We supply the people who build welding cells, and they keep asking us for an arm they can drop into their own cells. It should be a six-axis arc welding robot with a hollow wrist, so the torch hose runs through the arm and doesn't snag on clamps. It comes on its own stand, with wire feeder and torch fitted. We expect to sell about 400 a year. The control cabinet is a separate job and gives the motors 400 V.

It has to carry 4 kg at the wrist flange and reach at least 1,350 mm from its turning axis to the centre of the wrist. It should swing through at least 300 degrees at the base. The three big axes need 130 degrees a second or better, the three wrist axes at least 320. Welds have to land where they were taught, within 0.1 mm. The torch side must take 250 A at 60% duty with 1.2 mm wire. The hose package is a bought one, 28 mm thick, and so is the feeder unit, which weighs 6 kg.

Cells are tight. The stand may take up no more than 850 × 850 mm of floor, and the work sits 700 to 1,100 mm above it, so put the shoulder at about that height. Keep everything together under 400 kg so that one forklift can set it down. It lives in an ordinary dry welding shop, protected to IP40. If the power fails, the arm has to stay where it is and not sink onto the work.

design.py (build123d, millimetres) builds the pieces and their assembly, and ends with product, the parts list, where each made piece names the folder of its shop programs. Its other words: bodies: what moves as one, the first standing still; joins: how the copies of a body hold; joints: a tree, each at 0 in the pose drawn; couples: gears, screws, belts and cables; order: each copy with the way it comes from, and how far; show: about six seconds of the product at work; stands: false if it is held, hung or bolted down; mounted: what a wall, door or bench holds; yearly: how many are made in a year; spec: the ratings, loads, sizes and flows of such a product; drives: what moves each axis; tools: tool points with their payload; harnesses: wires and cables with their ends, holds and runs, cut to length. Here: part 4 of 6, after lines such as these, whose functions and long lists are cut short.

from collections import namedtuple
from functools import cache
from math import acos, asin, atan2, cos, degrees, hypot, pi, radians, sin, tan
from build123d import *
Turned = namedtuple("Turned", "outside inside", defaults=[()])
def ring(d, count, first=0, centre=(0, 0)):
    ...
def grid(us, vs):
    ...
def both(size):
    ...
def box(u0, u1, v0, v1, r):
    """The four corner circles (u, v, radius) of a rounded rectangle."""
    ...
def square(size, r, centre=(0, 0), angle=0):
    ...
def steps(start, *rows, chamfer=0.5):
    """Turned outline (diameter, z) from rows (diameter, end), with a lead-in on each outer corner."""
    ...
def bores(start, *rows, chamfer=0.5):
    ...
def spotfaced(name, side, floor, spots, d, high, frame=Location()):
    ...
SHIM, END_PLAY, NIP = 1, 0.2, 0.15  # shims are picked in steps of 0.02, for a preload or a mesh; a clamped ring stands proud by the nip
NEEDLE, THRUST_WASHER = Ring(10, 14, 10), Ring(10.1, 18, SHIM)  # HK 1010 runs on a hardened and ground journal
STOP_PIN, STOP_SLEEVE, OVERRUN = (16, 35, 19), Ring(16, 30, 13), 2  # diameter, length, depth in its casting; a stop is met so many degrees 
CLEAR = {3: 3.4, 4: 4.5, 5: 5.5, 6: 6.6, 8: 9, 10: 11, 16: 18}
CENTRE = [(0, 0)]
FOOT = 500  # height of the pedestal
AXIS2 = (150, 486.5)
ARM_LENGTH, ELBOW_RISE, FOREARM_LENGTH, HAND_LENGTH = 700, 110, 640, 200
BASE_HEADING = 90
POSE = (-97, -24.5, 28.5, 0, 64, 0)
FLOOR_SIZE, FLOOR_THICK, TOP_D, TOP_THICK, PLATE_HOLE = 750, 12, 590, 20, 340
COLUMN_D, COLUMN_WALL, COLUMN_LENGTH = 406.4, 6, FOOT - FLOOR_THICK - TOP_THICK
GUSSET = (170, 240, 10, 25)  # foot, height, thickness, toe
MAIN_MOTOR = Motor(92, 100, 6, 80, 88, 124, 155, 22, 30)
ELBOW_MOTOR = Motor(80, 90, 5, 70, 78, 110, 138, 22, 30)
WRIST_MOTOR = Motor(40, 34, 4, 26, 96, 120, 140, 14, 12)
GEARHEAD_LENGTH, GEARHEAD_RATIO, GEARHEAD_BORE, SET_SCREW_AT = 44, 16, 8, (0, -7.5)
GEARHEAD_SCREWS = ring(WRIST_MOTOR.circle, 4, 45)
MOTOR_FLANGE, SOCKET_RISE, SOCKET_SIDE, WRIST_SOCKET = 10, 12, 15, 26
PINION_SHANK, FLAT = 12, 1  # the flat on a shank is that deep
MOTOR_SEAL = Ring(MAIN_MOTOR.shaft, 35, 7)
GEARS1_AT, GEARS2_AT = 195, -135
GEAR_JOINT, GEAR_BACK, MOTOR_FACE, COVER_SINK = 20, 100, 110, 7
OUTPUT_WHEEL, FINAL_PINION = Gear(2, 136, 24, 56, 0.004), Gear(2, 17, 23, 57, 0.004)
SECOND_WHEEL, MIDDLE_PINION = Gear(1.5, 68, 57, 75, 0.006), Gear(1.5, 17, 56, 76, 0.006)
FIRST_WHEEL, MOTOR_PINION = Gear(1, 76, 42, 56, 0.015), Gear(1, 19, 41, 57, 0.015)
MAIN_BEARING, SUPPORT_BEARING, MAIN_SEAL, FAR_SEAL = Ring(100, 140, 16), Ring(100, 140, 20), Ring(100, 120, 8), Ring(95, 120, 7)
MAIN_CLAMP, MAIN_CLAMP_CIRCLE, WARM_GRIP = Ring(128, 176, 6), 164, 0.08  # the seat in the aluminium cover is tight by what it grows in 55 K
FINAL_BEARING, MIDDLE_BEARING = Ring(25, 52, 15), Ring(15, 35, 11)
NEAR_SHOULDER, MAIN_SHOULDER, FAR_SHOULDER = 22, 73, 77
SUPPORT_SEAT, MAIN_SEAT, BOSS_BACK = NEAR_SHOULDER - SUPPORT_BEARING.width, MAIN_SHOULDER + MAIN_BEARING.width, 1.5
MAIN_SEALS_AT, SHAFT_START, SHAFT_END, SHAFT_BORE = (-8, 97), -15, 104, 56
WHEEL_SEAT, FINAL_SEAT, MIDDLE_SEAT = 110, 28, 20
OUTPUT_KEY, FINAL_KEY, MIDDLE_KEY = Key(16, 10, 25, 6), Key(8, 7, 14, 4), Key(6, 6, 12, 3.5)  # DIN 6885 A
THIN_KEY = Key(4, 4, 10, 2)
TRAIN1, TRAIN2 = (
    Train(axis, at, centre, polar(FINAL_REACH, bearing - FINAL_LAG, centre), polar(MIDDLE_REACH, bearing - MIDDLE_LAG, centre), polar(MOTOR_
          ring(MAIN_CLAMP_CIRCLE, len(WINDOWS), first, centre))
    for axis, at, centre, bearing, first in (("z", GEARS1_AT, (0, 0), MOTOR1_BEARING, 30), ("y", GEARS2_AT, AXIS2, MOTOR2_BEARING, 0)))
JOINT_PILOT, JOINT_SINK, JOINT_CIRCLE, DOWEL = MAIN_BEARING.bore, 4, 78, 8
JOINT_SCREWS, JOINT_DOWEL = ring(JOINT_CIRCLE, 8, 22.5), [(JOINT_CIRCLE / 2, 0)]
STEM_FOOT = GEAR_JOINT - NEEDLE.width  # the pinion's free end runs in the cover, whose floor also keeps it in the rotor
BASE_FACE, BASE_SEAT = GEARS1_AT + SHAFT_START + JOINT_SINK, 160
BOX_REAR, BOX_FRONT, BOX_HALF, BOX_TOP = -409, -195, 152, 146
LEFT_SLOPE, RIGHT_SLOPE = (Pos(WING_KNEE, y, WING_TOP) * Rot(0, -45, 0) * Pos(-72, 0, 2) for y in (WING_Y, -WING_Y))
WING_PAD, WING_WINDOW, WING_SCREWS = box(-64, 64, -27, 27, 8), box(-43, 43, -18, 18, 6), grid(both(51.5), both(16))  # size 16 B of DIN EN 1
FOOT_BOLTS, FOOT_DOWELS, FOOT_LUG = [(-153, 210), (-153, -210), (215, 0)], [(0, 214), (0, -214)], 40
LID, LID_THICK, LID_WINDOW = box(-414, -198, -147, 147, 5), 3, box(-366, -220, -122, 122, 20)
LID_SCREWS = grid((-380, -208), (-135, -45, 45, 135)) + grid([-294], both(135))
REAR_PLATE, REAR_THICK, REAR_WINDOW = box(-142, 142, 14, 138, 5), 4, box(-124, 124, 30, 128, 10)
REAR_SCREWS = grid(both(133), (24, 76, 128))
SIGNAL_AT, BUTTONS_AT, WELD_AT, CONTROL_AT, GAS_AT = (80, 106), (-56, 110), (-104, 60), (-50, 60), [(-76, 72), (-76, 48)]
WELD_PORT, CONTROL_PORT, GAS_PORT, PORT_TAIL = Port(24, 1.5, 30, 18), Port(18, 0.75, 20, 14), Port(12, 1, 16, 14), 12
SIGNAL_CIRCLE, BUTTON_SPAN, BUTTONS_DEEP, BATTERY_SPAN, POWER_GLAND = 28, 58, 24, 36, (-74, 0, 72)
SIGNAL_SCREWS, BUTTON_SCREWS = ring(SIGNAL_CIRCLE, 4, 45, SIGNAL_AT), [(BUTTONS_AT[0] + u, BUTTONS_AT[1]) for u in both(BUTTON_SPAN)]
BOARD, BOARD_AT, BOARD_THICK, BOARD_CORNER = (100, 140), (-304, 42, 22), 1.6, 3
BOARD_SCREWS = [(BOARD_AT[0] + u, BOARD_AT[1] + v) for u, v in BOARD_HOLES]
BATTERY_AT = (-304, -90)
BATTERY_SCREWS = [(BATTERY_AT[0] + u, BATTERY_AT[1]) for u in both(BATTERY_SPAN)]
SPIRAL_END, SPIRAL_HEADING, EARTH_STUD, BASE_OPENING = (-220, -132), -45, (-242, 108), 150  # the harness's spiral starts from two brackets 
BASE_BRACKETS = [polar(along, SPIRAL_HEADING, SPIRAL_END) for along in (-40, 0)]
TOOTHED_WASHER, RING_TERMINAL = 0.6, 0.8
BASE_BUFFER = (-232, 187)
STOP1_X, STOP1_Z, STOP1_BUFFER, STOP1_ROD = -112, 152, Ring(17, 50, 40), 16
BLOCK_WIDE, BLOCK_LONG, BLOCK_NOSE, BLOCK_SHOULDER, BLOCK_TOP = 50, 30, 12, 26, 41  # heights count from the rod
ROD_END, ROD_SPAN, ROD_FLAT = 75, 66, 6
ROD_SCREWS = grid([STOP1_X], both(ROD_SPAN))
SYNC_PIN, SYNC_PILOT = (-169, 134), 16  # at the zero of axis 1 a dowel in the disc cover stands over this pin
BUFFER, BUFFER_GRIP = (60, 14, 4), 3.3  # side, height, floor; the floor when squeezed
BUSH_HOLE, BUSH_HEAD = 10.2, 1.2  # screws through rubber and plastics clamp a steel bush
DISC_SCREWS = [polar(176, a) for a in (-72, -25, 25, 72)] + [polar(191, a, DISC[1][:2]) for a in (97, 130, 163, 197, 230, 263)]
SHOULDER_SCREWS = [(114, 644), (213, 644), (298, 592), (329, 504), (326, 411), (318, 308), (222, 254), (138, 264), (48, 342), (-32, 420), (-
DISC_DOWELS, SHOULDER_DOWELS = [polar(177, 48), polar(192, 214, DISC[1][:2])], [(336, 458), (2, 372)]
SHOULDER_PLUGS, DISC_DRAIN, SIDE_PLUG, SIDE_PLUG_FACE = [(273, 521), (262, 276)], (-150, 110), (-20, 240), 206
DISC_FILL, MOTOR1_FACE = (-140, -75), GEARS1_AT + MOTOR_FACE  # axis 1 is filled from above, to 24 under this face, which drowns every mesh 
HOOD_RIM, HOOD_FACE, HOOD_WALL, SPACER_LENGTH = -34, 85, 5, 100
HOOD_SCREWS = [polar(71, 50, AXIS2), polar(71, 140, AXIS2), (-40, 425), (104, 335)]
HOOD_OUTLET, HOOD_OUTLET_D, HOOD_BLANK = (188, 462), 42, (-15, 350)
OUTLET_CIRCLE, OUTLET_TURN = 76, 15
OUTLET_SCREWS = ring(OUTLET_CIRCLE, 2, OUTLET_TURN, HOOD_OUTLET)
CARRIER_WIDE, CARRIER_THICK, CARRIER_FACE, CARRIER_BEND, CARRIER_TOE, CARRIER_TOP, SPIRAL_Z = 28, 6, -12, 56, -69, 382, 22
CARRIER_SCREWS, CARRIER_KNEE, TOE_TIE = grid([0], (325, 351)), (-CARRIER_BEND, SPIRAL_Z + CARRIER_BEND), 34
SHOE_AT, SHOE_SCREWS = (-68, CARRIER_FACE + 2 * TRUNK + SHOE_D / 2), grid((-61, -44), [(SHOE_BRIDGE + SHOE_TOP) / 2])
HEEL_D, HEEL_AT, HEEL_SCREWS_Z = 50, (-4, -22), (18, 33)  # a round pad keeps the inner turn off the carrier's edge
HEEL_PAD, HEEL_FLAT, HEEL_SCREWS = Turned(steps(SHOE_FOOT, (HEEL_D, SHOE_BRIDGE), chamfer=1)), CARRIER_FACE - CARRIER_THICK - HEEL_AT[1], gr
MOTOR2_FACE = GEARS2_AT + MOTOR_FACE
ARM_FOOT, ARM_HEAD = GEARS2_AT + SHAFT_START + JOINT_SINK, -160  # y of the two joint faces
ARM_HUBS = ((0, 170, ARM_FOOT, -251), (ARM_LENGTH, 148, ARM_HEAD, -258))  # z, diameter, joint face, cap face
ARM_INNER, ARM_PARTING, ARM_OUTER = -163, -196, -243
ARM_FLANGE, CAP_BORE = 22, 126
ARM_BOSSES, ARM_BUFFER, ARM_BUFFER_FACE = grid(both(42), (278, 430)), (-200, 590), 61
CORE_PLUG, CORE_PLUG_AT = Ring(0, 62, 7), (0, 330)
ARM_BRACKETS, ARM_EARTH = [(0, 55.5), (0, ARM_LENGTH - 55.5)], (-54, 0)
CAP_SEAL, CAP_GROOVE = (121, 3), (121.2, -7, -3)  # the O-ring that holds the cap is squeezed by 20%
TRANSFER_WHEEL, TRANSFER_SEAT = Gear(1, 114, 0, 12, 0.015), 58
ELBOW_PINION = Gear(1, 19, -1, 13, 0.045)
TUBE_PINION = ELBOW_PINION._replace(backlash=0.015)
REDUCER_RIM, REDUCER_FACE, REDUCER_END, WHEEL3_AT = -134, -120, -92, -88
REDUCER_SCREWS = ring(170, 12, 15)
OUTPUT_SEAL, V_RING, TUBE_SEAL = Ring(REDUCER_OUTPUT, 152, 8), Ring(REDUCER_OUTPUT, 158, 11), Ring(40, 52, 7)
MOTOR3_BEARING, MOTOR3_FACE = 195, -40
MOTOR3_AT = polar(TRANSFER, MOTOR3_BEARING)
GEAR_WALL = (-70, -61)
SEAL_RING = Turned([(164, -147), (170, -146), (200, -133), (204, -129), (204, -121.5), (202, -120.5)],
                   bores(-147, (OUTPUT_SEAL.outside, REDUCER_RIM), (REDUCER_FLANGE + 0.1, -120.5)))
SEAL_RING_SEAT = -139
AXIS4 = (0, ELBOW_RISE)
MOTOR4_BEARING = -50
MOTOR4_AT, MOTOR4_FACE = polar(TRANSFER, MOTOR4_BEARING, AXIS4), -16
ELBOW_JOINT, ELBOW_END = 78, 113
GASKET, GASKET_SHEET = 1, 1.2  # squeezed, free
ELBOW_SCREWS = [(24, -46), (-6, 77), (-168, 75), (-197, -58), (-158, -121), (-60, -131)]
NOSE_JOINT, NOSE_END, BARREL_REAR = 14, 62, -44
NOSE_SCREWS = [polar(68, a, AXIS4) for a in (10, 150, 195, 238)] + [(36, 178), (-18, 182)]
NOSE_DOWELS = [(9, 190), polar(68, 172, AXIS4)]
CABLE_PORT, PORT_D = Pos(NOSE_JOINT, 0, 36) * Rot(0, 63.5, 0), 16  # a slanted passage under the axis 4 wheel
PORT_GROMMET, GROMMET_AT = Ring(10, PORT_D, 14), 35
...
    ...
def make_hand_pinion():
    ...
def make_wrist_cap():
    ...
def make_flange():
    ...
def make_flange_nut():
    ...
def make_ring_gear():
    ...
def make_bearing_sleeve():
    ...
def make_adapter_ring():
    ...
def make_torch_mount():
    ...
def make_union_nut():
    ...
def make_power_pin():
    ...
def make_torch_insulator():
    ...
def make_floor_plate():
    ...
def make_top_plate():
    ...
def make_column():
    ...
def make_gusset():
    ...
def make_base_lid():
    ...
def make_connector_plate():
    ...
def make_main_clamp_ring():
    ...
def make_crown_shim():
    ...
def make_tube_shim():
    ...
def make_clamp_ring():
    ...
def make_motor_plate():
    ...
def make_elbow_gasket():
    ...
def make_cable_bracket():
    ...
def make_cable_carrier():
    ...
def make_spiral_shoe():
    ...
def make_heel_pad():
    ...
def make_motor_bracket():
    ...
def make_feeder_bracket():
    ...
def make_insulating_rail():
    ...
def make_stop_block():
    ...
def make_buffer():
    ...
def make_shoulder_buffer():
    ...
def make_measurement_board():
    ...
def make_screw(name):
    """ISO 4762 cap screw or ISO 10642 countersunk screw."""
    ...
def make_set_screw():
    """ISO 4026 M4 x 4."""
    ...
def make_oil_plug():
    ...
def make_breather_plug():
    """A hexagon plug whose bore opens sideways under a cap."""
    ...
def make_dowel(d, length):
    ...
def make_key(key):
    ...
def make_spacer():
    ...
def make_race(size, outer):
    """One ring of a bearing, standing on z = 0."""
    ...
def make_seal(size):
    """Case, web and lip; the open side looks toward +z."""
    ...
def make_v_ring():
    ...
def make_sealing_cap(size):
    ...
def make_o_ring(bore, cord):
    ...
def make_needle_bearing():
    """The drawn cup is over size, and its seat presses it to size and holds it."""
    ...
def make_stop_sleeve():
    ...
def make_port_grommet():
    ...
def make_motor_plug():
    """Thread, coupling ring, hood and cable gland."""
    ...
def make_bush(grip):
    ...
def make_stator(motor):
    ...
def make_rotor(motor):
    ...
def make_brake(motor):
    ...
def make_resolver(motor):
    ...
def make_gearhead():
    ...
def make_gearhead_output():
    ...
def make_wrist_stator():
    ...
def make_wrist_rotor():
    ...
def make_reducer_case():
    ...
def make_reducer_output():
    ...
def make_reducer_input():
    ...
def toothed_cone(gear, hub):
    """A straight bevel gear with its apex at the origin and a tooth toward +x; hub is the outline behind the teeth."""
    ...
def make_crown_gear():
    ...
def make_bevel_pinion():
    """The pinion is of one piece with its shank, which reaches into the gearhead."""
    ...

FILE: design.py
def make_mitre_gear():
    with BuildPart() as mitre:
        add(toothed_cone(MITRE, [(MITRE.hub, 15), (MITRE.hub, MITRE.back - 0.5), (12.4, MITRE.back - 0.5), (12.4, MITRE.back)]))
        add([flatted(MITRE_BORE, 0, MITRE.back), *posts("x", [MITRE_SCREW_AT], 4, 0, MITRE.hub)], mode=Mode.SUBTRACT)
    return mitre.part


def make_power_socket():
    with BuildPart() as socket:
        add([prism("z", box(-57, 57, -21.5, 21.5, 5), 0, 4), prism("z", box(-46.5, 46.5, -21.5, 21.5, 5), 4, 28)])
        add([drum("y", box(-10, 40, 12, 27, 5), side * 21, side * 24, 1) for side in (-1, 1)])
        add(prism("z", box(-40, 40, -17, 17, 4), 0, 14), mode=Mode.SUBTRACT)
        add(posts("z", WING_SCREWS, CLEAR[4], 0, 4), mode=Mode.SUBTRACT)
    return socket.part


def make_power_plug():
    with BuildPart() as hood:
        add(drum("z", box(-46.5, 46.5, -21.5, 21.5, 7), 28, 98, 4, draft=1))
        add(tiers("x", [(0, POWER_GLAND[2], 14)], (-40, 0, 0), (-62, 0, 1), (POWER_GLAND[0], 3, 1)))
    return hood.part


def make_signal_socket():
    with BuildPart() as socket:
        add([prism("z", square(26, 3), 0, 3), tube(0, 20, -14, 8)])
        add(posts("z", ring(SIGNAL_CIRCLE, 4, 45), CLEAR[3], 0, 3), mode=Mode.SUBTRACT)
    return socket.part


def pipe_bend(rise, radius, run, angle, outside):
    """A pipe that rises along z and turns toward +y."""
    with BuildPart() as bend:
        with BuildLine(Plane.YZ) as path:
            up = Line((0, 0), (0, rise))
            bow = JernArc(up @ 1, (0, 0, 1), radius, -angle)
            Line(bow @ 1, bow @ 1 + (bow % 1) * run)
        with BuildSketch():
            Circle(outside / 2)
        sweep(path=path.line)
    return bend.part


def make_signal_plug():
    with BuildPart() as plug:
        add(pipe_bend(18, 15, 22, 90, 24))
        add(posts("z", CENTRE, 28, 0, 16, 1.5))
    return plug.part


def make_back_nut(port):
    with BuildPart() as nut:
        with BuildSketch():
            RegularPolygon(port.flats / 2, 6, major_radius=False)
            Circle(port.thread / 2, mode=Mode.SUBTRACT)
        extrude(amount=5)
    return nut.part


def make_feedthrough(port):
    """A socket or hose coupling that its back nut clamps in the connector plate."""
    with BuildPart() as piece:
        add([make_back_nut(port), tube(0, port.thread, -PORT_TAIL, 5), tube(0, port.flats - 2, 5, port.length)])
        add([tube(0, 6, -PORT_TAIL, 0), tube(0, 0.6 * port.thread, 0, port.length)], mode=Mode.SUBTRACT)
    return piece.part


def make_button_unit():
    with BuildPart() as unit:
        add([drum("z", box(-65, 65, -15, 15, 4), 0, 4, 1), prism("z", box(-51.5, 51.5, -11, 11, 3), 0, -BUTTONS_DEEP)])
        add(posts("z", grid(range(-40, 41, 16), [0]), 10, 4, 7, 1))
        add(posts("z", grid(both(BUTTON_SPAN), [0]), CLEAR[4], 0, 4), mode=Mode.SUBTRACT)
        for u, wide in ((-25, 7.3), (25, 19.3)):
            with Locations((u, 0, -BUTTONS_DEEP)):
                Box(wide, 7.3, 13, mode=Mode.SUBTRACT)
    return unit.part


def make_battery():
    with BuildPart() as pack:
        add([prism("z", box(-42, 42, -8, 8, 6), 0, 3), drum("z", box(-29, 29, -17, 17, 5), 0, 19, 3)])
        add(posts("z", grid(both(BATTERY_SPAN), [0]), CLEAR[4], 0, 3), mode=Mode.SUBTRACT)
    return pack.part


def make_conduit_bend():
    ears = ring(OUTLET_CIRCLE, 2, -OUTLET_TURN - CONDUIT_LEAN)
    with BuildPart() as bend:
        add(pipe_bend(*CONDUIT_BEND, CONDUIT_D + 4))
        add([prism("z", [(0, 0, 28), (u, v, 7)], 0, 4) for u, v in ears])
        add([pipe_bend(*CONDUIT_BEND, HOOD_OUTLET_D), *posts("z", ears, CLEAR[5], 0, 4)], mode=Mode.SUBTRACT)
        add(BEND_MOUTH * tube(0, CONDUIT_D, -19, 1), mode=Mode.SUBTRACT)
    return bend.part


def make_conduit_clamp():
    with BuildPart() as clamp:
        add(prism("x", [(0, CLAMP_RISE, CONDUIT_D / 2 + 6), (-19, 3, 3), (19, 3, 3)], -10, 10))
        add(CLAMP_EYE * tube(0, CONDUIT_D + 8, -12, 12))
        add([CLAMP_EYE * tube(0, CONDUIT_D, -30, 30)] + posts("z", grid([0], both(CLAMP_SPAN)), 6, 0, 12), mode=Mode.SUBTRACT)
    return clamp.part


def make_feeder_case():
    rear, front, near, far, low, top = FEEDER
    with BuildPart() as case:
        add(drum("y", box(rear, front, low, top, 10), near + 4, far, 5, draft=0))
        add(prism("y", box(rear + 8, front - 8, low + 14, top - 8, 6), near, 14), mode=Mode.SUBTRACT)
        add(tiers("x", [(*AXIS4, 27)], (front - 1, 0, 0), (front + 30, 0, 2), (FEEDER_OUTLET, 7, 2)))
        add(posts("x", grid([0], (ELBOW_RISE - 40, ELBOW_RISE + 40)), 12, front, front + 3, 1))
        add(posts("z", grid(RAILS_X, RAIL_SCREWS_Y), 6, low, low + 12), mode=Mode.SUBTRACT)
        add(posts("x", [FEEDER_SOCKET], 7, front - 7.5, front), mode=Mode.SUBTRACT)
        add(posts("x", [AXIS4], WIRE_WAY, rear, FEEDER_OUTLET) + posts("x", [AXIS4], INLET_PORT.thread, rear, rear + PORT_TAIL), mode=Mode.SUBTRACT)
        add(posts("y", DOOR_SCREWS, 4, near + 4, near + 14) + posts("y", ROLL_SCREWS, 4, 14, 24), mode=Mode.SUBTRACT)
    return case.part


def make_feeder_door():
    rear, front, near, _, low, top = FEEDER
    with BuildPart() as door:
        add(drum("y", box(rear, front, low, top, 10), near + 4, near, 2, draft=0))
        add(prism("y", FEEDER_WINDOW, near, near + 4), mode=Mode.SUBTRACT)
        add(posts("y", DOOR_SCREWS, CLEAR[4], near, near + 4), mode=Mode.SUBTRACT)
    return door.part


def make_feeder_window():
    return prism("y", FEEDER_WINDOW, FEEDER[2] + 1, FEEDER[2] + 4)


def make_feed_rolls():
    with BuildPart() as drive:
        add(prism("y", box(-590, -420, 66, 170, 8), 14, 8))
        add(posts("y", grid((-535, -475), (ELBOW_RISE - 19, ELBOW_RISE + 19)), 37, 8, -8, 2))
        add(posts("z", grid((-570, -440), [0]), 18, 140, 205, 3))
        add(posts("y", ROLL_SCREWS, CLEAR[4], 8, 14), mode=Mode.SUBTRACT)
    return drive.part


def make_collision_sensor():
    with BuildPart() as sensor:
        add(turned(Turned(steps(ADAPTER_END, (92, ADAPTER_END + 4), (98, SENSOR_END)), bores(ADAPTER_END, (40, SENSOR_END)))))
        add(posts("z", SENSOR_SCREWS, CLEAR[5], ADAPTER_END, SENSOR_END) + posts("z", SENSOR_SCREWS, 10, ADAPTER_END + 8, SENSOR_END), mode=Mode.SUBTRACT)
        add(posts("z", MOUNT_SCREWS, 5, SENSOR_END - 12, SENSOR_END), mode=Mode.SUBTRACT)
        add(posts("z", [SENSOR_SOCKET], 10, SENSOR_SOCKET_AT, SENSOR_END - 2))
        add(posts("z", [SENSOR_SOCKET], 14, ADAPTER_END, SENSOR_SOCKET_AT) + posts("z", [SENSOR_SOCKET], 7.2, SENSOR_SOCKET_AT, SENSOR_SOCKET_AT + 5.5), mode=Mode.SUBTRACT)
    return sensor.part


def make_bellows():
    with BuildPart() as bellows:
        with BuildSketch(Plane.XZ):
            with Locations((49, ADAPTER_END + 4)):
                Rectangle(3, SENSOR_END - ADAPTER_END - 4, align=Align.MIN)
            with Locations(*((53.2, ADAPTER_END + 12 + 10.5 * fold) for fold in range(5))):
                SlotOverall(8, 6.5)
        revolve(axis=Axis.Z)
    return bellows.part


def swan_neck(outside, bore, start, tail):
    with BuildPart() as pipe:
        with BuildLine(Plane.XY) as path:
            straight = Line((start, 0), (NECK_BEND, 0))
            bow = JernArc(straight @ 1, (1, 0), NECK_RADIUS, NECK_ANGLE)
            PolarLine(bow @ 1, tail, NECK_ANGLE)
        with BuildSketch(Plane.YZ.offset(start)):
            Circle(outside / 2)
            Circle(bore / 2, mode=Mode.SUBTRACT)
        sweep(path=path.line)
    return pipe.part


def make_torch_neck():
    """The swan neck's jacket, which carries no current."""
    with BuildPart() as jacket:
        add(swan_neck(NECK_D, JACKET_BORE, COLLAR_BOSS[1], NECK_TAIL))
        add(Rot(-NECK_CLOCK, 0, 0) * place("x", 0) * turned_piece(NECK_COLLAR, [spotfaced("dowel", "-z", COLLAR_END - 1, NECK_DOWEL, 3.1, 3)]))
    return jacket.part


def make_neck_insulation():
    with BuildPart() as sleeve:
        add(swan_neck(JACKET_BORE, CONDUCTOR_D, PIN_END + 0.5, NECK_TAIL))
        add(NECK_TIP * tube(CONDUCTOR_D, NECK_D - 1.5, 0, 2))
    return sleeve.part


def make_neck_conductor():
    """The copper tube; its plug ends in the cone that takes the current, and carries the gas seal."""
    floor, start, end = NECK_GROOVE
    plug = Turned([(CONTACT_CONE[0], NECK_START), (CONDUCTOR_D, NECK_START + CONTACT_CONE[1]), (CONDUCTOR_D - 0.1, NECK_START + CONTACT_CONE[1] + 0.5), (CONDUCTOR_D - 0.1, PIN_END + 0.5)],
                  [(GAS_BORE, NECK_START), (GAS_BORE, PIN_END + 0.5)])
    with BuildPart() as conductor:
        add([swan_neck(CONDUCTOR_D, GAS_BORE, PIN_END + 0.5, NECK_TAIL), place("x", 0) * turned(plug)])
        add([NECK_TIP * tube(0, TIP_THREAD, -TIP_DEPTH, 0), place("x", 0) * tube(floor, NECK_D, start, end)], mode=Mode.SUBTRACT)
    return conductor.part

def make_neck_liner():
    """A wire spiral; its nipple centres a funnel in the power pin, at the torch cable's end, and lets the gas by on two flats."""
    mouth = CABLE_END + CABLE_THREAD
    with BuildPart() as liner:
        add(place("x", 0) * turned(Turned(steps(mouth, (GAS_BORE - 0.1, mouth + 14)), [(3.8, mouth), (NECK_LINER[1], mouth + 5), (NECK_LINER[1], mouth + 14)])))
        with Locations(*((mouth, 0, z) for z in both(4.2))):
            Box(40, 10, 4, mode=Mode.SUBTRACT)
        add(swan_neck(*NECK_LINER, mouth + 14, NECK_TAIL + 12))
    return liner.part


def make_gas_nozzle():
    return turned(NOZZLE)


def make_hose_nipple():
    """The torch cable's end fitting, which screws into the power pin."""
    with BuildPart() as nipple:
        add(turned(Turned(steps(NIPPLE_START, (24, CABLE_END - NIPPLE_HEXAGON), (CABLE_THREAD, CABLE_END + 7)), bores(NIPPLE_START, (NECK_LINER[0], CABLE_END + 7), chamfer=0.2))))
        with BuildSketch(Plane.XY.offset(CABLE_END)):
            RegularPolygon(NIPPLE_FLATS / 2, 6, major_radius=False)
            Circle(NECK_LINER[0] / 2, mode=Mode.SUBTRACT)
        extrude(amount=-NIPPLE_HEXAGON)
    return nipple.part


def make_contact_tip():
    """The tip on its holder, which takes the liner's end and lets the gas into the nozzle by cross holes."""
    with BuildPart() as tip:
        add(turned(Turned([(TIP_THREAD, -10), (TIP_THREAD, 0), (13.5, 0), (13.5, 1.5), (12, 2), (12, 8), (8, 10), (8, 25), (4, 30)], bores(-10, (7, 6), (NECK_LINER[0], 12), (1.4, 30), chamfer=0.3))))
        for across in "xy":
            add(posts(across, [(0, 4)], 3, -7, 7), mode=Mode.SUBTRACT)
    return tip.part


BASE = Pos(0, 0, FOOT) * Rot(0, 0, BASE_HEADING)
TURRET = BASE * Rot(0, 0, POSE[0])
ARM = TURRET * Pos(AXIS2[0], 0, AXIS2[1]) * Rot(0, POSE[1], 0)
ELBOW = ARM * Pos(0, 0, ARM_LENGTH) * Rot(0, POSE[2], 0)
FOREARM = ELBOW * Pos(0, 0, ELBOW_RISE) * Rot(POSE[3], 0, 0)
HAND = FOREARM * Pos(FOREARM_LENGTH, 0, 0) * Rot(0, POSE[4], 0)
TOOL = HAND * Rot(POSE[5], 0, 0) * place("x", 0)
FLIP = Rot(180, 0, 0)


def up(height):
    return Pos(0, 0, height)


def on(frame, side, h, spots=CENTRE):
    return [frame * place(side, h, spot) for spot in spots]


def meshed(frame, gear, other, mate):
    """The other frame, turned about its z until a gap of its gear meets a tooth of the first."""
    def bearing(a, b):
        toward = (a.inverse() * b * up(1)).position
        return degrees(atan2(toward.Y, toward.X))

    return other * Rot(0, 0, bearing(other, frame) + (bearing(frame, other) * gear.teeth + 180) / mate.teeth)


def screw_outward(frame, gear, link):
    """The frame turned by whole teeth until its x, where the set screw is, looks most nearly along the link's y."""
    turns = [frame * Rot(0, 0, 360 * k / gear.teeth) for k in range(gear.teeth)]
    return max(turns, key=lambda turn: (link.inverse() * turn * Pos(1, 0, 0)).position.Y)


def keyed(frame, key, d, gear):
    return frame * Pos(d / 2 - key.sunk, 0, (gear.start + gear.end) / 2)


TRAINS = (TRAIN1, TRAIN2)
OUTPUTS = [BASE * place("z", GEARS1_AT), ARM * place("y", GEARS2_AT)]
FINALS = [meshed(f, OUTPUT_WHEEL, TURRET * place(t.axis, t.at, t.final), FINAL_PINION) for f, t in zip(OUTPUTS, TRAINS)]
MIDDLES = [meshed(f, SECOND_WHEEL, TURRET * place(t.axis, t.at, t.middle), MIDDLE_PINION) for f, t in zip(FINALS, TRAINS)]
PINIONS = [meshed(f, FIRST_WHEEL, TURRET * place(t.axis, t.at, t.motor), MOTOR_PINION) for f, t in zip(MIDDLES, TRAINS)]
MAIN_MOTORS = [TURRET * place(t.axis, t.at + MOTOR_FACE, t.motor) * Rot(0, 0, turn) for t, turn in zip(TRAINS, (0, -90))]
HEAD, REDUCER = ARM * place("y", 0, (0, ARM_LENGTH)), ELBOW * place("y", 0)
WHEEL3, TUBE = REDUCER * up(WHEEL3_AT), FOREARM * place("x", 0)
PINION3 = meshed(WHEEL3, TRANSFER_WHEEL, ELBOW * place("y", WHEEL3_AT, MOTOR3_AT), ELBOW_PINION)
MOTOR3 = ELBOW * place("y", MOTOR3_FACE, MOTOR3_AT) * Rot(0, 0, -MOTOR3_BEARING - 90)
PINION4 = screw_outward(meshed(TUBE * FLIP, TRANSFER_WHEEL, ELBOW * place("-x", TRANSFER_WHEEL.end, MOTOR4_AT), TUBE_PINION), TUBE_PINION, ELBOW)
SPIGOT = ELBOW * place("-x", MOTOR4_FACE, MOTOR4_AT)
HUB, DRUM = HAND * place("y", 0), FOREARM * place("y", 0, AXIS5)
BEVEL5 = meshed(HUB * up(DRIVE5_Y), CROWN, FOREARM * place("-x", FOREARM_LENGTH, (DRIVE5_Y, 0)), CROWN_PINION)
HAND_DRIVE = screw_outward(meshed(TOOL, RING_GEAR, HAND * place("x", 0, (HAND_Y, 0)), HAND_PINION), HAND_PINION, HAND)
THROUGH = meshed(HAND_DRIVE, MITRE, HUB * up(HAND_Y), MITRE) * up(-HAND_Y)
BEVEL6 = screw_outward(meshed(THROUGH * up(DRIVE6_Y), MITRE, FOREARM * place("-x", FOREARM_LENGTH, (DRIVE6_Y, 0)), MITRE), MITRE, FOREARM)
SHAFT6 = BEVEL6 * FLIP * up(-FOREARM_LENGTH)
WRIST_MOTORS = [SPIGOT * Rot(0, 0, 90 - MOTOR4_BEARING),
                *(FOREARM * place("-x", x, (y, 0)) * Rot(0, 0, 90) for x, y in ((MOTOR5_FACE, DRIVE5_Y), (MOTOR6_FACE, DRIVE6_Y)))]
CARRIERS = [PINION4 * up(TRANSFER_WHEEL.end - MOTOR4_FACE), BEVEL5 * up(FOREARM_LENGTH - MOTOR5_FACE), BEVEL6 * up(FOREARM_LENGTH - MOTOR6_FACE)]
NECK = HAND * Rot(POSE[5] + NECK_CLOCK, 0, 0)
NECK_END = NECK * NECK_TIP
PLATE_FACE = BOX_REAR - REAR_THICK
SIGNAL, BUTTONS = (BASE * place("-x", PLATE_FACE, spot) for spot in (SIGNAL_AT, BUTTONS_AT))
BUFFERS = [BASE * place("z", BOX_TOP, BASE_BUFFER), ARM * place("x", ARM_BUFFER_FACE, ARM_BUFFER)]
BRACKETS = [*(post * Rot(0, 0, SPIRAL_HEADING + 90) for post in on(BASE, "z", BOARD_AT[2], BASE_BRACKETS)),
            *(ARM * place("-y", hub[2] - ARM_FLANGE, spot) for hub, spot in zip(ARM_HUBS, ARM_BRACKETS)),
            *(post * Rot(0, 0, -90) for post in on(ELBOW, "y", ELBOW_POST, ELBOW_BRACKETS))]
ARM_CAPS = [ARM * place("-y", cap, (0, z)) for z, _, _, cap in ARM_HUBS]
EARTHS = [BASE * place("z", BOARD_AT[2], EARTH_STUD), ARM * place("-y", ARM_FOOT - ARM_FLANGE, ARM_EARTH),
          ELBOW * place("y", ELBOW_POST, ELBOW_EARTH), FOREARM * place("y", BRACKET_FLOOR, FOREARM_EARTH)]
MOTOR_PLUGS = [motor * place("-z", z, (MAIN_MOTOR.square / 2 + SOCKET_RISE, y)) for motor in MAIN_MOTORS for y, z in ((-SOCKET_SIDE, MAIN_MOTOR.stator), (SOCKET_SIDE, MAIN_MOTOR.brake))]
STOP_FACES = on(ELBOW, "-y", REDUCER_FACE, STOP3_PINS[:2])
GREASE_PLUGS = [ELBOW * place(*port) for port in GREASE_PORTS]
STOP1 = BASE * Pos(STOP1_X, 0, STOP1_Z)
GROMMET = ELBOW * CABLE_PORT * up(GROMMET_AT)
OUTLET = TURRET * place("y", HOOD_FACE, HOOD_OUTLET) * Rot(0, 0, 180 + CONDUIT_LEAN)
CLAMP = ELBOW * place("y", SHELF_FAR, CONDUIT_CLAMP) * Rot(0, 0, 90)

# name: (standard and size, places)
SCREWS = {
    "Foot bolt": ("ISO4762 M16x60", on(BASE, "z", FOOT_LUG + 3, FOOT_BOLTS)),
    "Joint screw": ("ISO4762 M10x35", on(BASE, "-z", BASE_SEAT, JOINT_SCREWS) + [p for z, _, face, _ in ARM_HUBS for p in on(ARM * up(z), "-y", face - ARM_FLANGE, JOINT_SCREWS)]),
    "Gear cover screw": ("ISO4762 M8x25", on(TURRET, "-z", GEARS1_AT + COVER_SINK, DISC_SCREWS) + on(TURRET, "-y", GEARS2_AT + COVER_SINK, SHOULDER_SCREWS)),
    "Main clamp screw": ("ISO4762 M6x16", [p for t in TRAINS for p in on(TURRET, "-" + t.axis, t.at + MAIN_SHOULDER - MAIN_CLAMP.width, t.clamp)]),
    "Main motor screw": ("ISO4762 M6x20", [p for m in MAIN_MOTORS for p in on(m, "z", MOTOR_FLANGE, ring(MAIN_MOTOR.circle, 4, 45))]),
    "Lid screw": ("ISO4762 M6x12", on(BASE, "z", BOX_TOP + LID_THICK, LID_SCREWS) + on(BASE, "-x", PLATE_FACE, REAR_SCREWS)),
    "Bracket screw": ("ISO4762 M6x12", [b * up(CABLE_BRACKET.thick) for b in BRACKETS]),
    "Wing cover screw": ("ISO4762 M4x16", on(BASE * RIGHT_SLOPE, "z", 9, WING_SCREWS)),
    "Power socket screw": ("ISO4762 M4x10", on(BASE * LEFT_SLOPE, "z", 4, WING_SCREWS)),
    "Signal socket screw": ("ISO4762 M3x8", on(BASE, "-x", PLATE_FACE - 3, SIGNAL_SCREWS)),
    "Button unit screw": ("ISO4762 M4x8", on(BASE, "-x", PLATE_FACE - 4, BUTTON_SCREWS)),
    "Board screw": ("ISO4762 M4x10", on(BASE, "z", BOARD_AT[2] + BOARD_THICK, BOARD_SCREWS) + on(BASE, "z", BOARD_AT[2] + 3, BATTERY_SCREWS)),
    "Earth screw": ("ISO4762 M4x8", [stud * up(TOOTHED_WASHER + RING_TERMINAL) for stud in EARTHS[::3]]),
    "Arm earth screw": ("ISO4762 M6x10", [stud * up(TOOTHED_WASHER + RING_TERMINAL) for stud in EARTHS[1:3]]),
    "Buffer screw": ("ISO4762 M6x12", [b * up(BUFFER_GRIP + BUSH_HEAD) for b in BUFFERS]),
    "Calibration pin screw": ("ISO4762 M8x35", on(BASE, "z", BOX_TOP + 20, [SYNC_PIN])),
    "Stop rod screw": ("ISO4762 M6x25", on(BASE, "z", STOP1_Z + ROD_FLAT, ROD_SCREWS)),
    "Carrier screw": ("ISO10642 M6x16", on(TURRET, "y", CARRIER_FACE, CARRIER_SCREWS + HEEL_SCREWS)),
    "Shoe screw": ("ISO4762 M6x25", on(TURRET, "-y", CARRIER_FACE - CARRIER_THICK, SHOE_SCREWS)),
    "Cable cover screw": ("ISO4762 M6x16", on(TURRET, "y", HOOD_FACE - 2, HOOD_SCREWS)),
    "Conduit bend screw": ("ISO4762 M5x12", on(TURRET, "y", HOOD_FACE + 4, OUTLET_SCREWS)),
    "Reducer screw": ("ISO4762 M6x30", on(ELBOW, "-y", SEAL_RING_SEAT, REDUCER_SCREWS)),
    "Elbow motor screw": ("ISO4762 M5x20", on(MOTOR3, "z", MOTOR_FLANGE, ring(ELBOW_MOTOR.circle, 4, 45))),
    "Elbow cover screw": ("ISO4762 M5x16", on(ELBOW, "y", ELBOW_JOINT + 7, ELBOW_SCREWS)),
    "Axis 4 motor screw": ("ISO4762 M4x12", on(SPIGOT, "-z", -SPIGOT_GRIP, SPIGOT_SCREWS)),
    "Spigot screw": ("ISO4762 M6x25", on(ELBOW, "y", ELBOW_JOINT, SPIGOT_LOCK)),
    "Nose screw": ("ISO4762 M6x25", on(ELBOW, "x", NOSE_JOINT + 14, NOSE_SCREWS)),
    "Root screw": ("ISO4762 M8x25", on(FOREARM, "x", ROOT_END + ROOT_WASHER.width, ROOT_SCREWS)),
    "Side cover screw": ("ISO4762 M4x30", on(FOREARM, "y", BEAM_JOINT + 22, SIDE_SCREWS)),
    "Gearhead screw": ("ISO4762 M4x10", [p for m in WRIST_MOTORS[1:] for p in on(m, "-z", -PLATE_THICK, GEARHEAD_SCREWS)]),
    "Motor plate screw": ("ISO4762 M4x10", on(FOREARM, "-x", MOTOR5_FACE, PLATE5_SCREWS) + on(FOREARM, "y", BRACKET_FLOOR + PLATE_THICK, BRACKET6_SCREWS)),
    "Wrist screw": ("ISO4762 M6x25", on(FOREARM, "-x", BEAM_END - WRIST_GRIP, WRIST_SCREWS)),
    "Clamp ring screw": ("ISO10642 M3x10", on(DRUM, "-z", DRUM_START - CLAMP_RING.width, CLAMP_SCREWS)),
    "Crown screw": ("ISO10642 M3x12", on(HUB, "z", DRIVE5_Y + CROWN.back, CROWN_SCREWS)),
    "Wrist cap screw": ("ISO10642 M3x10", on(DRUM, "z", DRUM_END + 4, CAP_SCREWS)),
    "Hub screw": ("ISO4762 M5x35", on(HUB, "-z", HAND_FACE + 7, HUB_SCREWS)),
    "Ring housing screw": ("ISO4762 M4x20", on(HAND, "x", RING_JOINT + RING_LUG, RING_FRONT_SCREWS) + on(HAND, "-x", RING_JOINT - RING_LUG, RING_REAR_SCREWS)),
    "Adapter screw": ("ISO10642 M5x14", on(TOOL, "z", ADAPTER_END, TOOL_SCREWS)),
    "Sensor screw": ("ISO4762 M5x16", on(TOOL, "z", ADAPTER_END + 8, SENSOR_SCREWS)),
    "Torch mount screw": ("ISO4762 M5x20", on(TOOL, "z", SENSOR_END + 12, MOUNT_SCREWS)),
    "Feeder bracket screw": ("ISO4762 M8x20", on(ELBOW, "-y", FEEDER_SIDE - SHELF_THICK, FEEDER_BOSSES) + on(ELBOW, "-x", FEEDER_BACK - SHELF_THICK, REAR_BOSSES)),
    "Feeder screw": ("ISO4762 M6x20", on(ELBOW, "-z", FEEDER[4] - RAIL_GRIP - BUSH_HEAD, grid(RAILS_X, RAIL_SCREWS_Y))),
    "Rail screw": ("ISO4762 M6x16", on(ELBOW, "-z", SHELF_TOP - SHELF_THICK, grid(RAILS_X, SHELF_SCREWS_Y))),
    "Feeder door screw": ("ISO4762 M4x12", on(ELBOW, "-y", FEEDER[2], DOOR_SCREWS) + on(ELBOW, "-y", 8, ROLL_SCREWS)),
    "Conduit clamp screw": ("ISO4762 M6x16", on(ELBOW, "-y", SHELF_FAR - SHELF_THICK, CLAMP_SCREWS_AT)),
}


def placed(piece, places):
    return [spot * piece for spot in places]


def screws(name):
    size, places = SCREWS[name]
    return placed(make_screw(size), places)


def stacked(frames, *heights):
    return [frame * up(h) for frame in frames for h in heights]


MAIN_BEARINGS, SUPPORT_BEARINGS = stacked(OUTPUTS, MAIN_SHOULDER), stacked(OUTPUTS, SUPPORT_SEAT)
MAIN_CLAMPS = [TURRET * Plane(point(t.axis, *t.centre, t.at + MAIN_SHOULDER), point(t.axis, *t.clamp[0], 0) - point(t.axis, *t.centre, 0), -way(t.axis)).location for t in TRAINS]
FINAL_BEARINGS = stacked(FINALS, NEAR_SHOULDER - FINAL_BEARING.width, FAR_SHOULDER)
MIDDLE_BEARINGS = stacked(MIDDLES, NEAR_SHOULDER - MIDDLE_BEARING.width, FAR_SHOULDER)
PINION_BEARINGS = stacked([BEVEL5], CROWN_PINION.back, CROWN_PINION.back + DRIVE_PITCH)
NEEDLES = [*stacked(PINIONS, STEM_FOOT), ELBOW * place("x", NOSE_JOINT, MOTOR4_AT), *stacked([SHAFT6], *ROLL_BEARINGS_AT), HAND_DRIVE * up(MITRE.back + THRUST_WASHER.width + END_PLAY)]
SET_SCREWS = [*(f * place("x", WRIST_MOTOR.shaft / 2, SET_SCREW_AT) for f in CARRIERS[::2]), *(f * place("x", MITRE.hub / 2 - FLAT, MITRE_SCREW_AT) for f in (BEVEL6, HAND_DRIVE))]

if __name__ == "__main__":
    assembly = Compound(children=[
        Rot(0, 0, BASE_HEADING) * make_floor_plate(),  # Floor plate-1
        up(FLOOR_THICK) * make_column(),  # Column-1
        *placed(make_gusset(), [Rot(0, 0, 45 + 90 * k) * Pos(COLUMN_D / 2, GUSSET[2] / 2, FLOOR_THICK) * Rot(90, 0, 0) for k in range(4)]),  # Gusset
        BASE * up(-TOP_THICK) * make_top_plate(),  # Top plate-1
        *placed(make_dowel(12, 24), on(BASE, "z", -12, FOOT_DOWELS)),  # Foot dowel
        BASE * make_base(),  # Base-1
        *placed(tube(17, 30, 0, 3), on(BASE, "z", FOOT_LUG, FOOT_BOLTS)),  # Foot washer
        *placed(make_dowel(*STOP_PIN[:2]), stacked(STOP_FACES, -STOP_PIN[2])),  # Stop pin
        *placed(make_stop_sleeve(), stacked(STOP_FACES, 1)),  # Stop sleeve
        ARM * make_shoulder_buffer(),  # Shoulder buffer-1
        STOP1 * make_stop_block(),  # Stop block-1
        STOP1 * place("y", 0) * Rot(0, 0, -90) * make_stop_rod(),  # Stop rod-1
        *placed(tube(*STOP1_BUFFER[:2], 0, STOP1_BUFFER.width), [STOP1 * place(side, y) for side, y in zip(("-y", "y"), both(BLOCK_LONG / 2))]),  # Stop buffer
        BASE * place("z", BOX_TOP, SYNC_PIN) * make_calibration_pin(),  # Calibration pin-1
        TURRET * place("-z", GEARS1_AT + 10, SYNC_PIN) * make_dowel(DOWEL, 24),  # Calibration dowel-1
        *placed(make_buffer(), BUFFERS),  # Buffer
        *placed(make_bush(BUFFER_GRIP), BUFFERS),  # Buffer bush
        BASE * up(BOX_TOP) * make_base_lid(),  # Base lid-1
        BASE * place("x", PLATE_FACE) * make_connector_plate(),  # Connector plate-1
        BASE * RIGHT_SLOPE * make_wing_cover(),  # Wing cover-1
        BASE * LEFT_SLOPE * make_power_socket(),  # Power socket-1
        BASE * LEFT_SLOPE * make_power_plug(),  # Power plug-1
        SIGNAL * make_signal_socket(),  # Signal socket-1
        SIGNAL * up(8) * make_signal_plug(),  # Signal plug-1
        BUTTONS * make_button_unit(),  # Brake release unit-1
        BASE * place("-x", PLATE_FACE, WELD_AT) * make_feedthrough(WELD_PORT),  # Welding socket-1
        BASE * place("x", BOX_REAR, WELD_AT) * make_back_nut(WELD_PORT),  # Welding socket nut-1
        BASE * place("-x", PLATE_FACE, CONTROL_AT) * make_feedthrough(CONTROL_PORT),  # Control socket-1
        BASE * place("x", BOX_REAR, CONTROL_AT) * make_back_nut(CONTROL_PORT),  # Control socket nut-1
        *placed(make_feedthrough(GAS_PORT), on(BASE, "-x", PLATE_FACE, GAS_AT)),  # Hose coupling
        *placed(make_back_nut(GAS_PORT), on(BASE, "x", BOX_REAR, GAS_AT)),  # Hose coupling nut
        BASE * Pos(BOARD_AT) * make_measurement_board(),  # Measurement board-1
        BASE * place("z", BOARD_AT[2], BATTERY_AT) * make_battery(),  # Battery-1
        *placed(tube(4.3, 8, 0, TOOTHED_WASHER), EARTHS[::3]),  # Earth washer
        *placed(make_cable_bracket(), BRACKETS),  # Cable bracket
        TURRET * make_turret(),  # Turret-1
        TURRET * make_disc_cover(),  # Disc cover-1
        TURRET * make_shoulder_cover(),  # Shoulder cover-1
        *placed(make_dowel(DOWEL, 20), on(TURRET, "z", GEARS1_AT + GEAR_JOINT - 10, DISC_DOWELS) + on(TURRET, "y", GEARS2_AT + GEAR_JOINT - 10, SHOULDER_DOWELS)),  # Cover dowel
        *placed(make_oil_plug(), on(TURRET, "y", SIDE_PLUG_FACE, [SIDE_PLUG]) + on(TURRET, "-z", GEARS1_AT + 3, [DISC_DRAIN]) + on(TURRET, "-y", GEARS2_AT + 3, SHOULDER_PLUGS) + GREASE_PLUGS),  # Oil plug
        TURRET * place("z", MOTOR1_FACE, DISC_FILL) * make_breather_plug(),  # Breather plug-1
        *placed(make_output_shaft(), OUTPUTS),  # Output shaft
        *placed(make_output_wheel(), OUTPUTS),  # Output wheel
        *placed(make_key(OUTPUT_KEY), [keyed(f, OUTPUT_KEY, WHEEL_SEAT, OUTPUT_WHEEL) for f in OUTPUTS]),  # Output key
        *placed(make_race(MAIN_BEARING, False), MAIN_BEARINGS),  # Main bearing inner
        *placed(make_race(MAIN_BEARING, True), MAIN_BEARINGS),  # Main bearing outer
        *placed(make_main_nut(), OUTPUTS),  # Main nut
        *placed(make_main_clamp_ring(), MAIN_CLAMPS),  # Main clamp ring
        *placed(make_race(SUPPORT_BEARING, False), SUPPORT_BEARINGS),  # Support bearing inner
        *placed(make_race(SUPPORT_BEARING, True), SUPPORT_BEARINGS),  # Support bearing outer
        *placed(make_needle_bearing(), NEEDLES),  # Needle bearing
        *placed(make_seal(MAIN_SEAL), stacked(OUTPUTS, MAIN_SEALS_AT[0])),  # Main seal
        *placed(make_seal(FAR_SEAL), [f * FLIP for f in stacked(OUTPUTS, MAIN_SEALS_AT[1] + FAR_SEAL.width)]),  # Far seal
        *placed(make_cable_guide(), OUTPUTS),  # Cable guide
        *placed(make_dowel(DOWEL, 20), [p for f, h in zip((*OUTPUTS, HEAD), (SHAFT_START, SHAFT_START, ARM_HEAD - JOINT_SINK)) for p in on(f, "z", h - 10, JOINT_DOWEL)]),  # Joint dowel
        *placed(make_final_shaft(), FINALS),  # Final shaft
        *placed(make_second_wheel(), FINALS),  # Second wheel
        *placed(make_key(FINAL_KEY), [keyed(f, FINAL_KEY, FINAL_SEAT, SECOND_WHEEL) for f in FINALS]),  # Final key
        *placed(make_race(FINAL_BEARING, False), FINAL_BEARINGS),  # Final bearing inner
        *placed(make_race(FINAL_BEARING, True), FINAL_BEARINGS),  # Final bearing outer
        *placed(make_middle_shaft(), MIDDLES),  # Middle shaft
        *placed(make_first_wheel(), MIDDLES),  # First wheel
        *placed(make_key(MIDDLE_KEY), [keyed(f, MIDDLE_KEY, MIDDLE_SEAT, FIRST_WHEEL) for f in MIDDLES]),  # Middle key
        *placed(make_race(MIDDLE_BEARING, False), MIDDLE_BEARINGS),  # Middle bearing inner
        *placed(make_race(MIDDLE_BEARING, True), MIDDLE_BEARINGS),  # Middle bearing outer
        *placed(make_motor_pinion(), PINIONS),  # Motor pinion
        *placed(make_stator(MAIN_MOTOR), MAIN_MOTORS),  # Main stator
        *placed(make_rotor(MAIN_MOTOR), stacked(PINIONS, MOTOR_FACE)),  # Main rotor
        *placed(make_brake(MAIN_MOTOR), MAIN_MOTORS),  # Main brake
        *placed(make_resolver(MAIN_MOTOR), MAIN_MOTORS),  # Main resolver
        *placed(make_seal(MOTOR_SEAL), [f * FLIP for f in stacked([*MAIN_MOTORS, MOTOR3], MOTOR_SEAL.width - 3)]),  # Motor seal
        *placed(make_motor_plug(), MOTOR_PLUGS),  # Motor plug
        *placed(make_spacer(), on(TURRET, "y", MOTOR2_FACE, HOOD_SCREWS)),  # Cover spacer
        TURRET * place("-y", CARRIER_FACE) * make_cable_carrier(),  # Cable carrier-1
        TURRET * make_spiral_shoe(),  # Spiral shoe-1
        TURRET * Pos(*HEEL_AT) * make_heel_pad(),  # Heel pad-1
        TURRET * make_cable_cover(),  # Cable cover-1
        OUTLET * make_conduit_bend(),  # Conduit bend-1
        ARM * make_lower_arm(),  # Lower arm-1
        *placed(make_arm_cap(), ARM_CAPS),  # Arm cap

        *placed(make_o_ring(*CAP_SEAL), stacked(ARM_CAPS, sum(CAP_GROOVE[1:]) / 2)),  # Cap seal
        *placed(tube(6.4, 11, 0, TOOTHED_WASHER), EARTHS[1:3]),  # Arm earth washer
        ARM * place("y", ARM_INNER + 1 - CORE_PLUG.width, CORE_PLUG_AT) * make_sealing_cap(CORE_PLUG),  # Core plug-1
        ELBOW * make_elbow_housing(),  # Elbow housing-1
        REDUCER * make_reducer_case(),  # Reducer case-1
        HEAD * make_reducer_output(),  # Reducer output-1
        REDUCER * make_reducer_input(),  # Reducer input-1
        REDUCER * make_seal_ring(),  # Seal ring-1
        REDUCER * up(REDUCER_RIM - 12) * make_seal(OUTPUT_SEAL),  # Reducer seal-1
        HEAD * up(SEAL_RING.outside[0][1] - V_RING.width) * make_v_ring(),  # V ring-1
        HEAD * make_elbow_tube(),  # Elbow tube-1
        REDUCER * up(GEAR_WALL[0] + TUBE_SEAL.width) * FLIP * make_seal(TUBE_SEAL),  # Elbow tube seal-1
        *placed(make_transfer_wheel(), [WHEEL3, TUBE]),  # Transfer wheel
        *placed(make_key(THIN_KEY), [*(keyed(f, THIN_KEY, TRANSFER_SEAT, TRANSFER_WHEEL) for f in (WHEEL3, TUBE)), keyed(TOOL, THIN_KEY, GEAR_SEAT, RING_GEAR)]),  # Thin key
        PINION3 * make_elbow_pinion(),  # Elbow pinion-1
        MOTOR3 * make_stator(ELBOW_MOTOR),  # Elbow stator-1
        PINION3 * up(MOTOR3_FACE - WHEEL3_AT) * make_rotor(ELBOW_MOTOR),  # Elbow rotor-1
        MOTOR3 * make_brake(ELBOW_MOTOR),  # Elbow brake-1
        MOTOR3 * make_resolver(ELBOW_MOTOR),  # Elbow resolver-1
        ELBOW * place("-y", ELBOW_JOINT + (GASKET + GASKET_SHEET) / 2) * make_elbow_gasket(),  # Elbow gasket-1
        ELBOW * make_elbow_cover(),  # Elbow cover-1
        ELBOW * make_nose(),  # Nose-1
        *placed(make_dowel(5, 14), on(ELBOW, "x", NOSE_JOINT - 7, NOSE_DOWELS)),  # Nose dowel
        *placed(make_dowel(*STOP4_PIN[:2]), on(ELBOW, "x", NOSE_END - STOP4_PIN[2], STOP4_PINS)),  # Nose stop pin
        GROMMET * make_port_grommet(),  # Port grommet-1
        TUBE * up(TUBE_REAR - SHIM) * make_tube_shim(),  # Tube shim-1
        TUBE * make_forearm_tube(),  # Forearm tube-1
        TUBE * up(TRANSFER_WHEEL.end) * make_tube_spacer(),  # Tube spacer-1
        TUBE * make_rear_spacer(),  # Rear spacer-1
        TUBE * make_tube_nut(),  # Tube nut-1
        TUBE * up(TUBE_FRONT - TUBE_BEARING.width) * make_race(TUBE_BEARING, False),  # Tube bearing inner-1
        TUBE * up(TUBE_FRONT - TUBE_BEARING.width) * make_race(TUBE_BEARING, True),  # Tube bearing outer-1
        TUBE * up(TUBE_REAR) * make_race(REAR_BEARING, False),  # Rear bearing inner-1
        TUBE * up(TUBE_REAR) * make_race(REAR_BEARING, True),  # Rear bearing outer-1
        TUBE * up(BARREL_REAR + 1) * make_seal(REAR_SEAL),  # Rear tube seal-1
        TUBE * up(NOSE_END - 6) * FLIP * make_seal(FRONT_SEAL),  # Front tube seal-1
        PINION4 * make_tube_pinion(),  # Tube pinion-1
        SPIGOT * make_motor_spigot(),  # Motor spigot-1
        *placed(make_gearhead(), [WRIST_MOTORS[0] * Rot(0, 0, 45), *WRIST_MOTORS[1:]]),  # Gearhead
        *placed(make_gearhead_output(), CARRIERS),  # Gearhead output
        *placed(make_wrist_stator(), WRIST_MOTORS),  # Wrist stator
        *placed(make_wrist_rotor(), WRIST_MOTORS),  # Wrist rotor
        *placed(make_brake(WRIST_MOTOR), WRIST_MOTORS),  # Wrist brake
        *placed(make_resolver(WRIST_MOTOR), WRIST_MOTORS),  # Wrist resolver
        FOREARM * make_forearm(),  # Forearm-1
        FOREARM * make_side_cover(),  # Side cover-1
        *placed(tube(*ROOT_WASHER[:2], 0, ROOT_WASHER.width), on(FOREARM, "x", ROOT_END, ROOT_SCREWS)),  # Root washer
        TUBE * make_hose_liner(),  # Hose liner-1
        FOREARM * place("x", MOTOR5_FACE, (DRIVE5_Y, 0)) * make_motor_plate(),  # Motor plate-1
        FOREARM * place("y", BRACKET_FLOOR, (BRACKET6_SCREWS[0][0], 0)) * Rot(0, 0, 180) * make_motor_bracket(),  # Motor bracket-1
        FOREARM * make_wrist_housing(),  # Wrist housing-1
        *placed(make_dowel(5, 14), on(FOREARM, "x", BEAM_END - 7, WRIST_DOWELS) + on(FOREARM, "x", TUBE_END - 7, ROOT_DOWEL)),  # Forearm dowel
        DRUM * make_wrist_cap(),  # Wrist cap-1
        DRUM * up(DRUM_START) * FLIP * make_clamp_ring(),  # Clamp ring-1
        HUB * up(DRUM_START) * make_race(WRIST_BEARING, False),  # Wrist bearing inner-1
        DRUM * up(DRUM_START) * make_race(WRIST_BEARING, True),  # Wrist bearing outer-1
        HUB * make_wrist_hub(),  # Wrist hub-1
        HUB * up(DRIVE5_Y) * make_crown_gear(),  # Crown gear-1
        HUB * up(CROWN_SEAT) * make_crown_shim(),  # Crown shim-1
        *placed(make_dowel(3, 10), on(HUB, "z", CROWN_SEAT - 4, CROWN_DOWELS)),  # Crown dowel
        BEVEL5 * make_bevel_pinion(),  # Bevel pinion-1
        *placed(make_race(PINION_BEARING, False), PINION_BEARINGS),  # Pinion bearing inner
        *placed(make_race(PINION_BEARING, True), PINION_BEARINGS),  # Pinion bearing outer
        *placed(make_pinion_spacer(), stacked(on(FOREARM, "x", DRIVE_STOP, [(DRIVE5_Y, 0)]), DRIVE_PITCH, 0)),  # Pinion spacer
        SHAFT6 * make_roll_shaft(),  # Roll shaft-1
        *placed(make_set_screw(), SET_SCREWS),  # Set screw
        SHAFT6 * make_roll_sleeve(),  # Roll sleeve-1
        *placed(tube(*THRUST_WASHER[:2], 0, THRUST_WASHER.width), stacked([BEVEL6, HAND_DRIVE], MITRE.back)),  # Thrust washer
        THROUGH * make_through_shaft(),  # Through shaft-1
        HAND_DRIVE * make_hand_shaft(),  # Hand shaft-1
        HAND_DRIVE * make_pinion_collar(),  # Pinion collar-1
        HAND_DRIVE * make_hand_pinion(),  # Hand pinion-1
        *placed(make_mitre_gear(), [HAND_DRIVE, THROUGH * up(HAND_Y), THROUGH * up(DRIVE6_Y), BEVEL6]),  # Mitre gear
        HUB * up(HUB_BEARING_AT) * make_race(HUB_BEARING, False),  # Hub bearing inner-1
        HUB * up(HUB_BEARING_AT) * make_race(HUB_BEARING, True),  # Hub bearing outer-1
        DRUM * up(CAP_BEARING_AT) * make_race(CAP_BEARING, False),  # Cap bearing inner-1
        DRUM * up(CAP_BEARING_AT) * make_race(CAP_BEARING, True),  # Cap bearing outer-1
        HAND_DRIVE * up(RING_JOINT - SHAFT_BEARING.width) * make_race(SHAFT_BEARING, False),  # Shaft bearing inner-1
        HAND_DRIVE * up(RING_JOINT - SHAFT_BEARING.width) * make_race(SHAFT_BEARING, True),  # Shaft bearing outer-1
        HAND * make_wrist_body(),  # Wrist body-1
        HAND * place("x", HAND_PLUG_AT + HAND_PLUG.width, (HAND_Y, 0)) * FLIP * make_sealing_cap(HAND_PLUG),  # Hand plug-1
        HAND * make_ring_housing(),  # Ring housing-1
        *placed(make_dowel(3, 8), on(HAND, "x", RING_JOINT - 4, RING_DOWELS)),  # Ring dowel
        HAND * place("x", 0) * make_bearing_sleeve(),  # Bearing sleeve-1
        TOOL * up(RING_GEAR.end) * make_race(FLANGE_BEARING, False),  # Flange bearing inner-1
        TOOL * up(RING_GEAR.end) * make_race(FLANGE_BEARING, True),  # Flange bearing outer-1
        TOOL * up(RING_END) * FLIP * make_seal(FLANGE_SEAL),  # Flange seal-1
        TOOL * up(RING_REAR + 1) * make_seal(FLANGE_REAR_SEAL),  # Flange rear seal-1
        TOOL * make_flange(),  # Flange-1
        TOOL * make_ring_gear(),  # Ring gear-1
        TOOL * make_flange_nut(),  # Flange nut-1
        TOOL * place("z", HAND_LENGTH - 5, TOOL_DOWEL[0]) * make_dowel(5, 12),  # Tool dowel-1
        TOOL * make_adapter_ring(),  # Adapter ring-1
        TOOL * make_collision_sensor(),  # Collision sensor-1
        TOOL * make_bellows(),  # Bellows-1
        TOOL * make_torch_mount(),  # Torch mount-1
        TOOL * make_union_nut(),  # Union nut-1
        TOOL * make_torch_insulator(),  # Torch insulator-1
        TOOL * make_power_pin(),  # Power pin-1
        TOOL * make_hose_nipple(),  # Hose nipple-1
        NECK * make_torch_neck(),  # Torch neck-1
        NECK * make_neck_insulation(),  # Neck insulation-1
        NECK * make_neck_conductor(),  # Neck conductor-1
        TOOL * up(sum(NECK_GROOVE[1:]) / 2) * make_o_ring(*NECK_SEAL),  # Neck seal-1
        TOOL * place("z", MOUNT_END - 5.5, NECK_DOWEL[0]) * make_dowel(3, 8),  # Neck dowel-1
        NECK * make_neck_liner(),  # Neck liner-1
        NECK_END * make_contact_tip(),  # Contact tip-1
        NECK_END * make_gas_nozzle(),  # Gas nozzle-1
        ELBOW * make_feeder_bracket(),  # Feeder bracket-1
        *placed(make_insulating_rail(), on(ELBOW, "z", SHELF_TOP + RAIL[2] / 2, grid(RAILS_X, [RAIL_Y]))),  # Insulating rail
        *placed(make_bush(RAIL_GRIP), on(ELBOW, "-z", FEEDER[4], grid(RAILS_X, RAIL_SCREWS_Y))),  # Rail bush
        *placed(tube(*RAIL_INSERT[:2], -RAIL_INSERT.width, 0), on(ELBOW, "-z", SHELF_TOP, grid(RAILS_X, SHELF_SCREWS_Y))),  # Rail insert
        ELBOW * make_feeder_case(),  # Feeder case-1
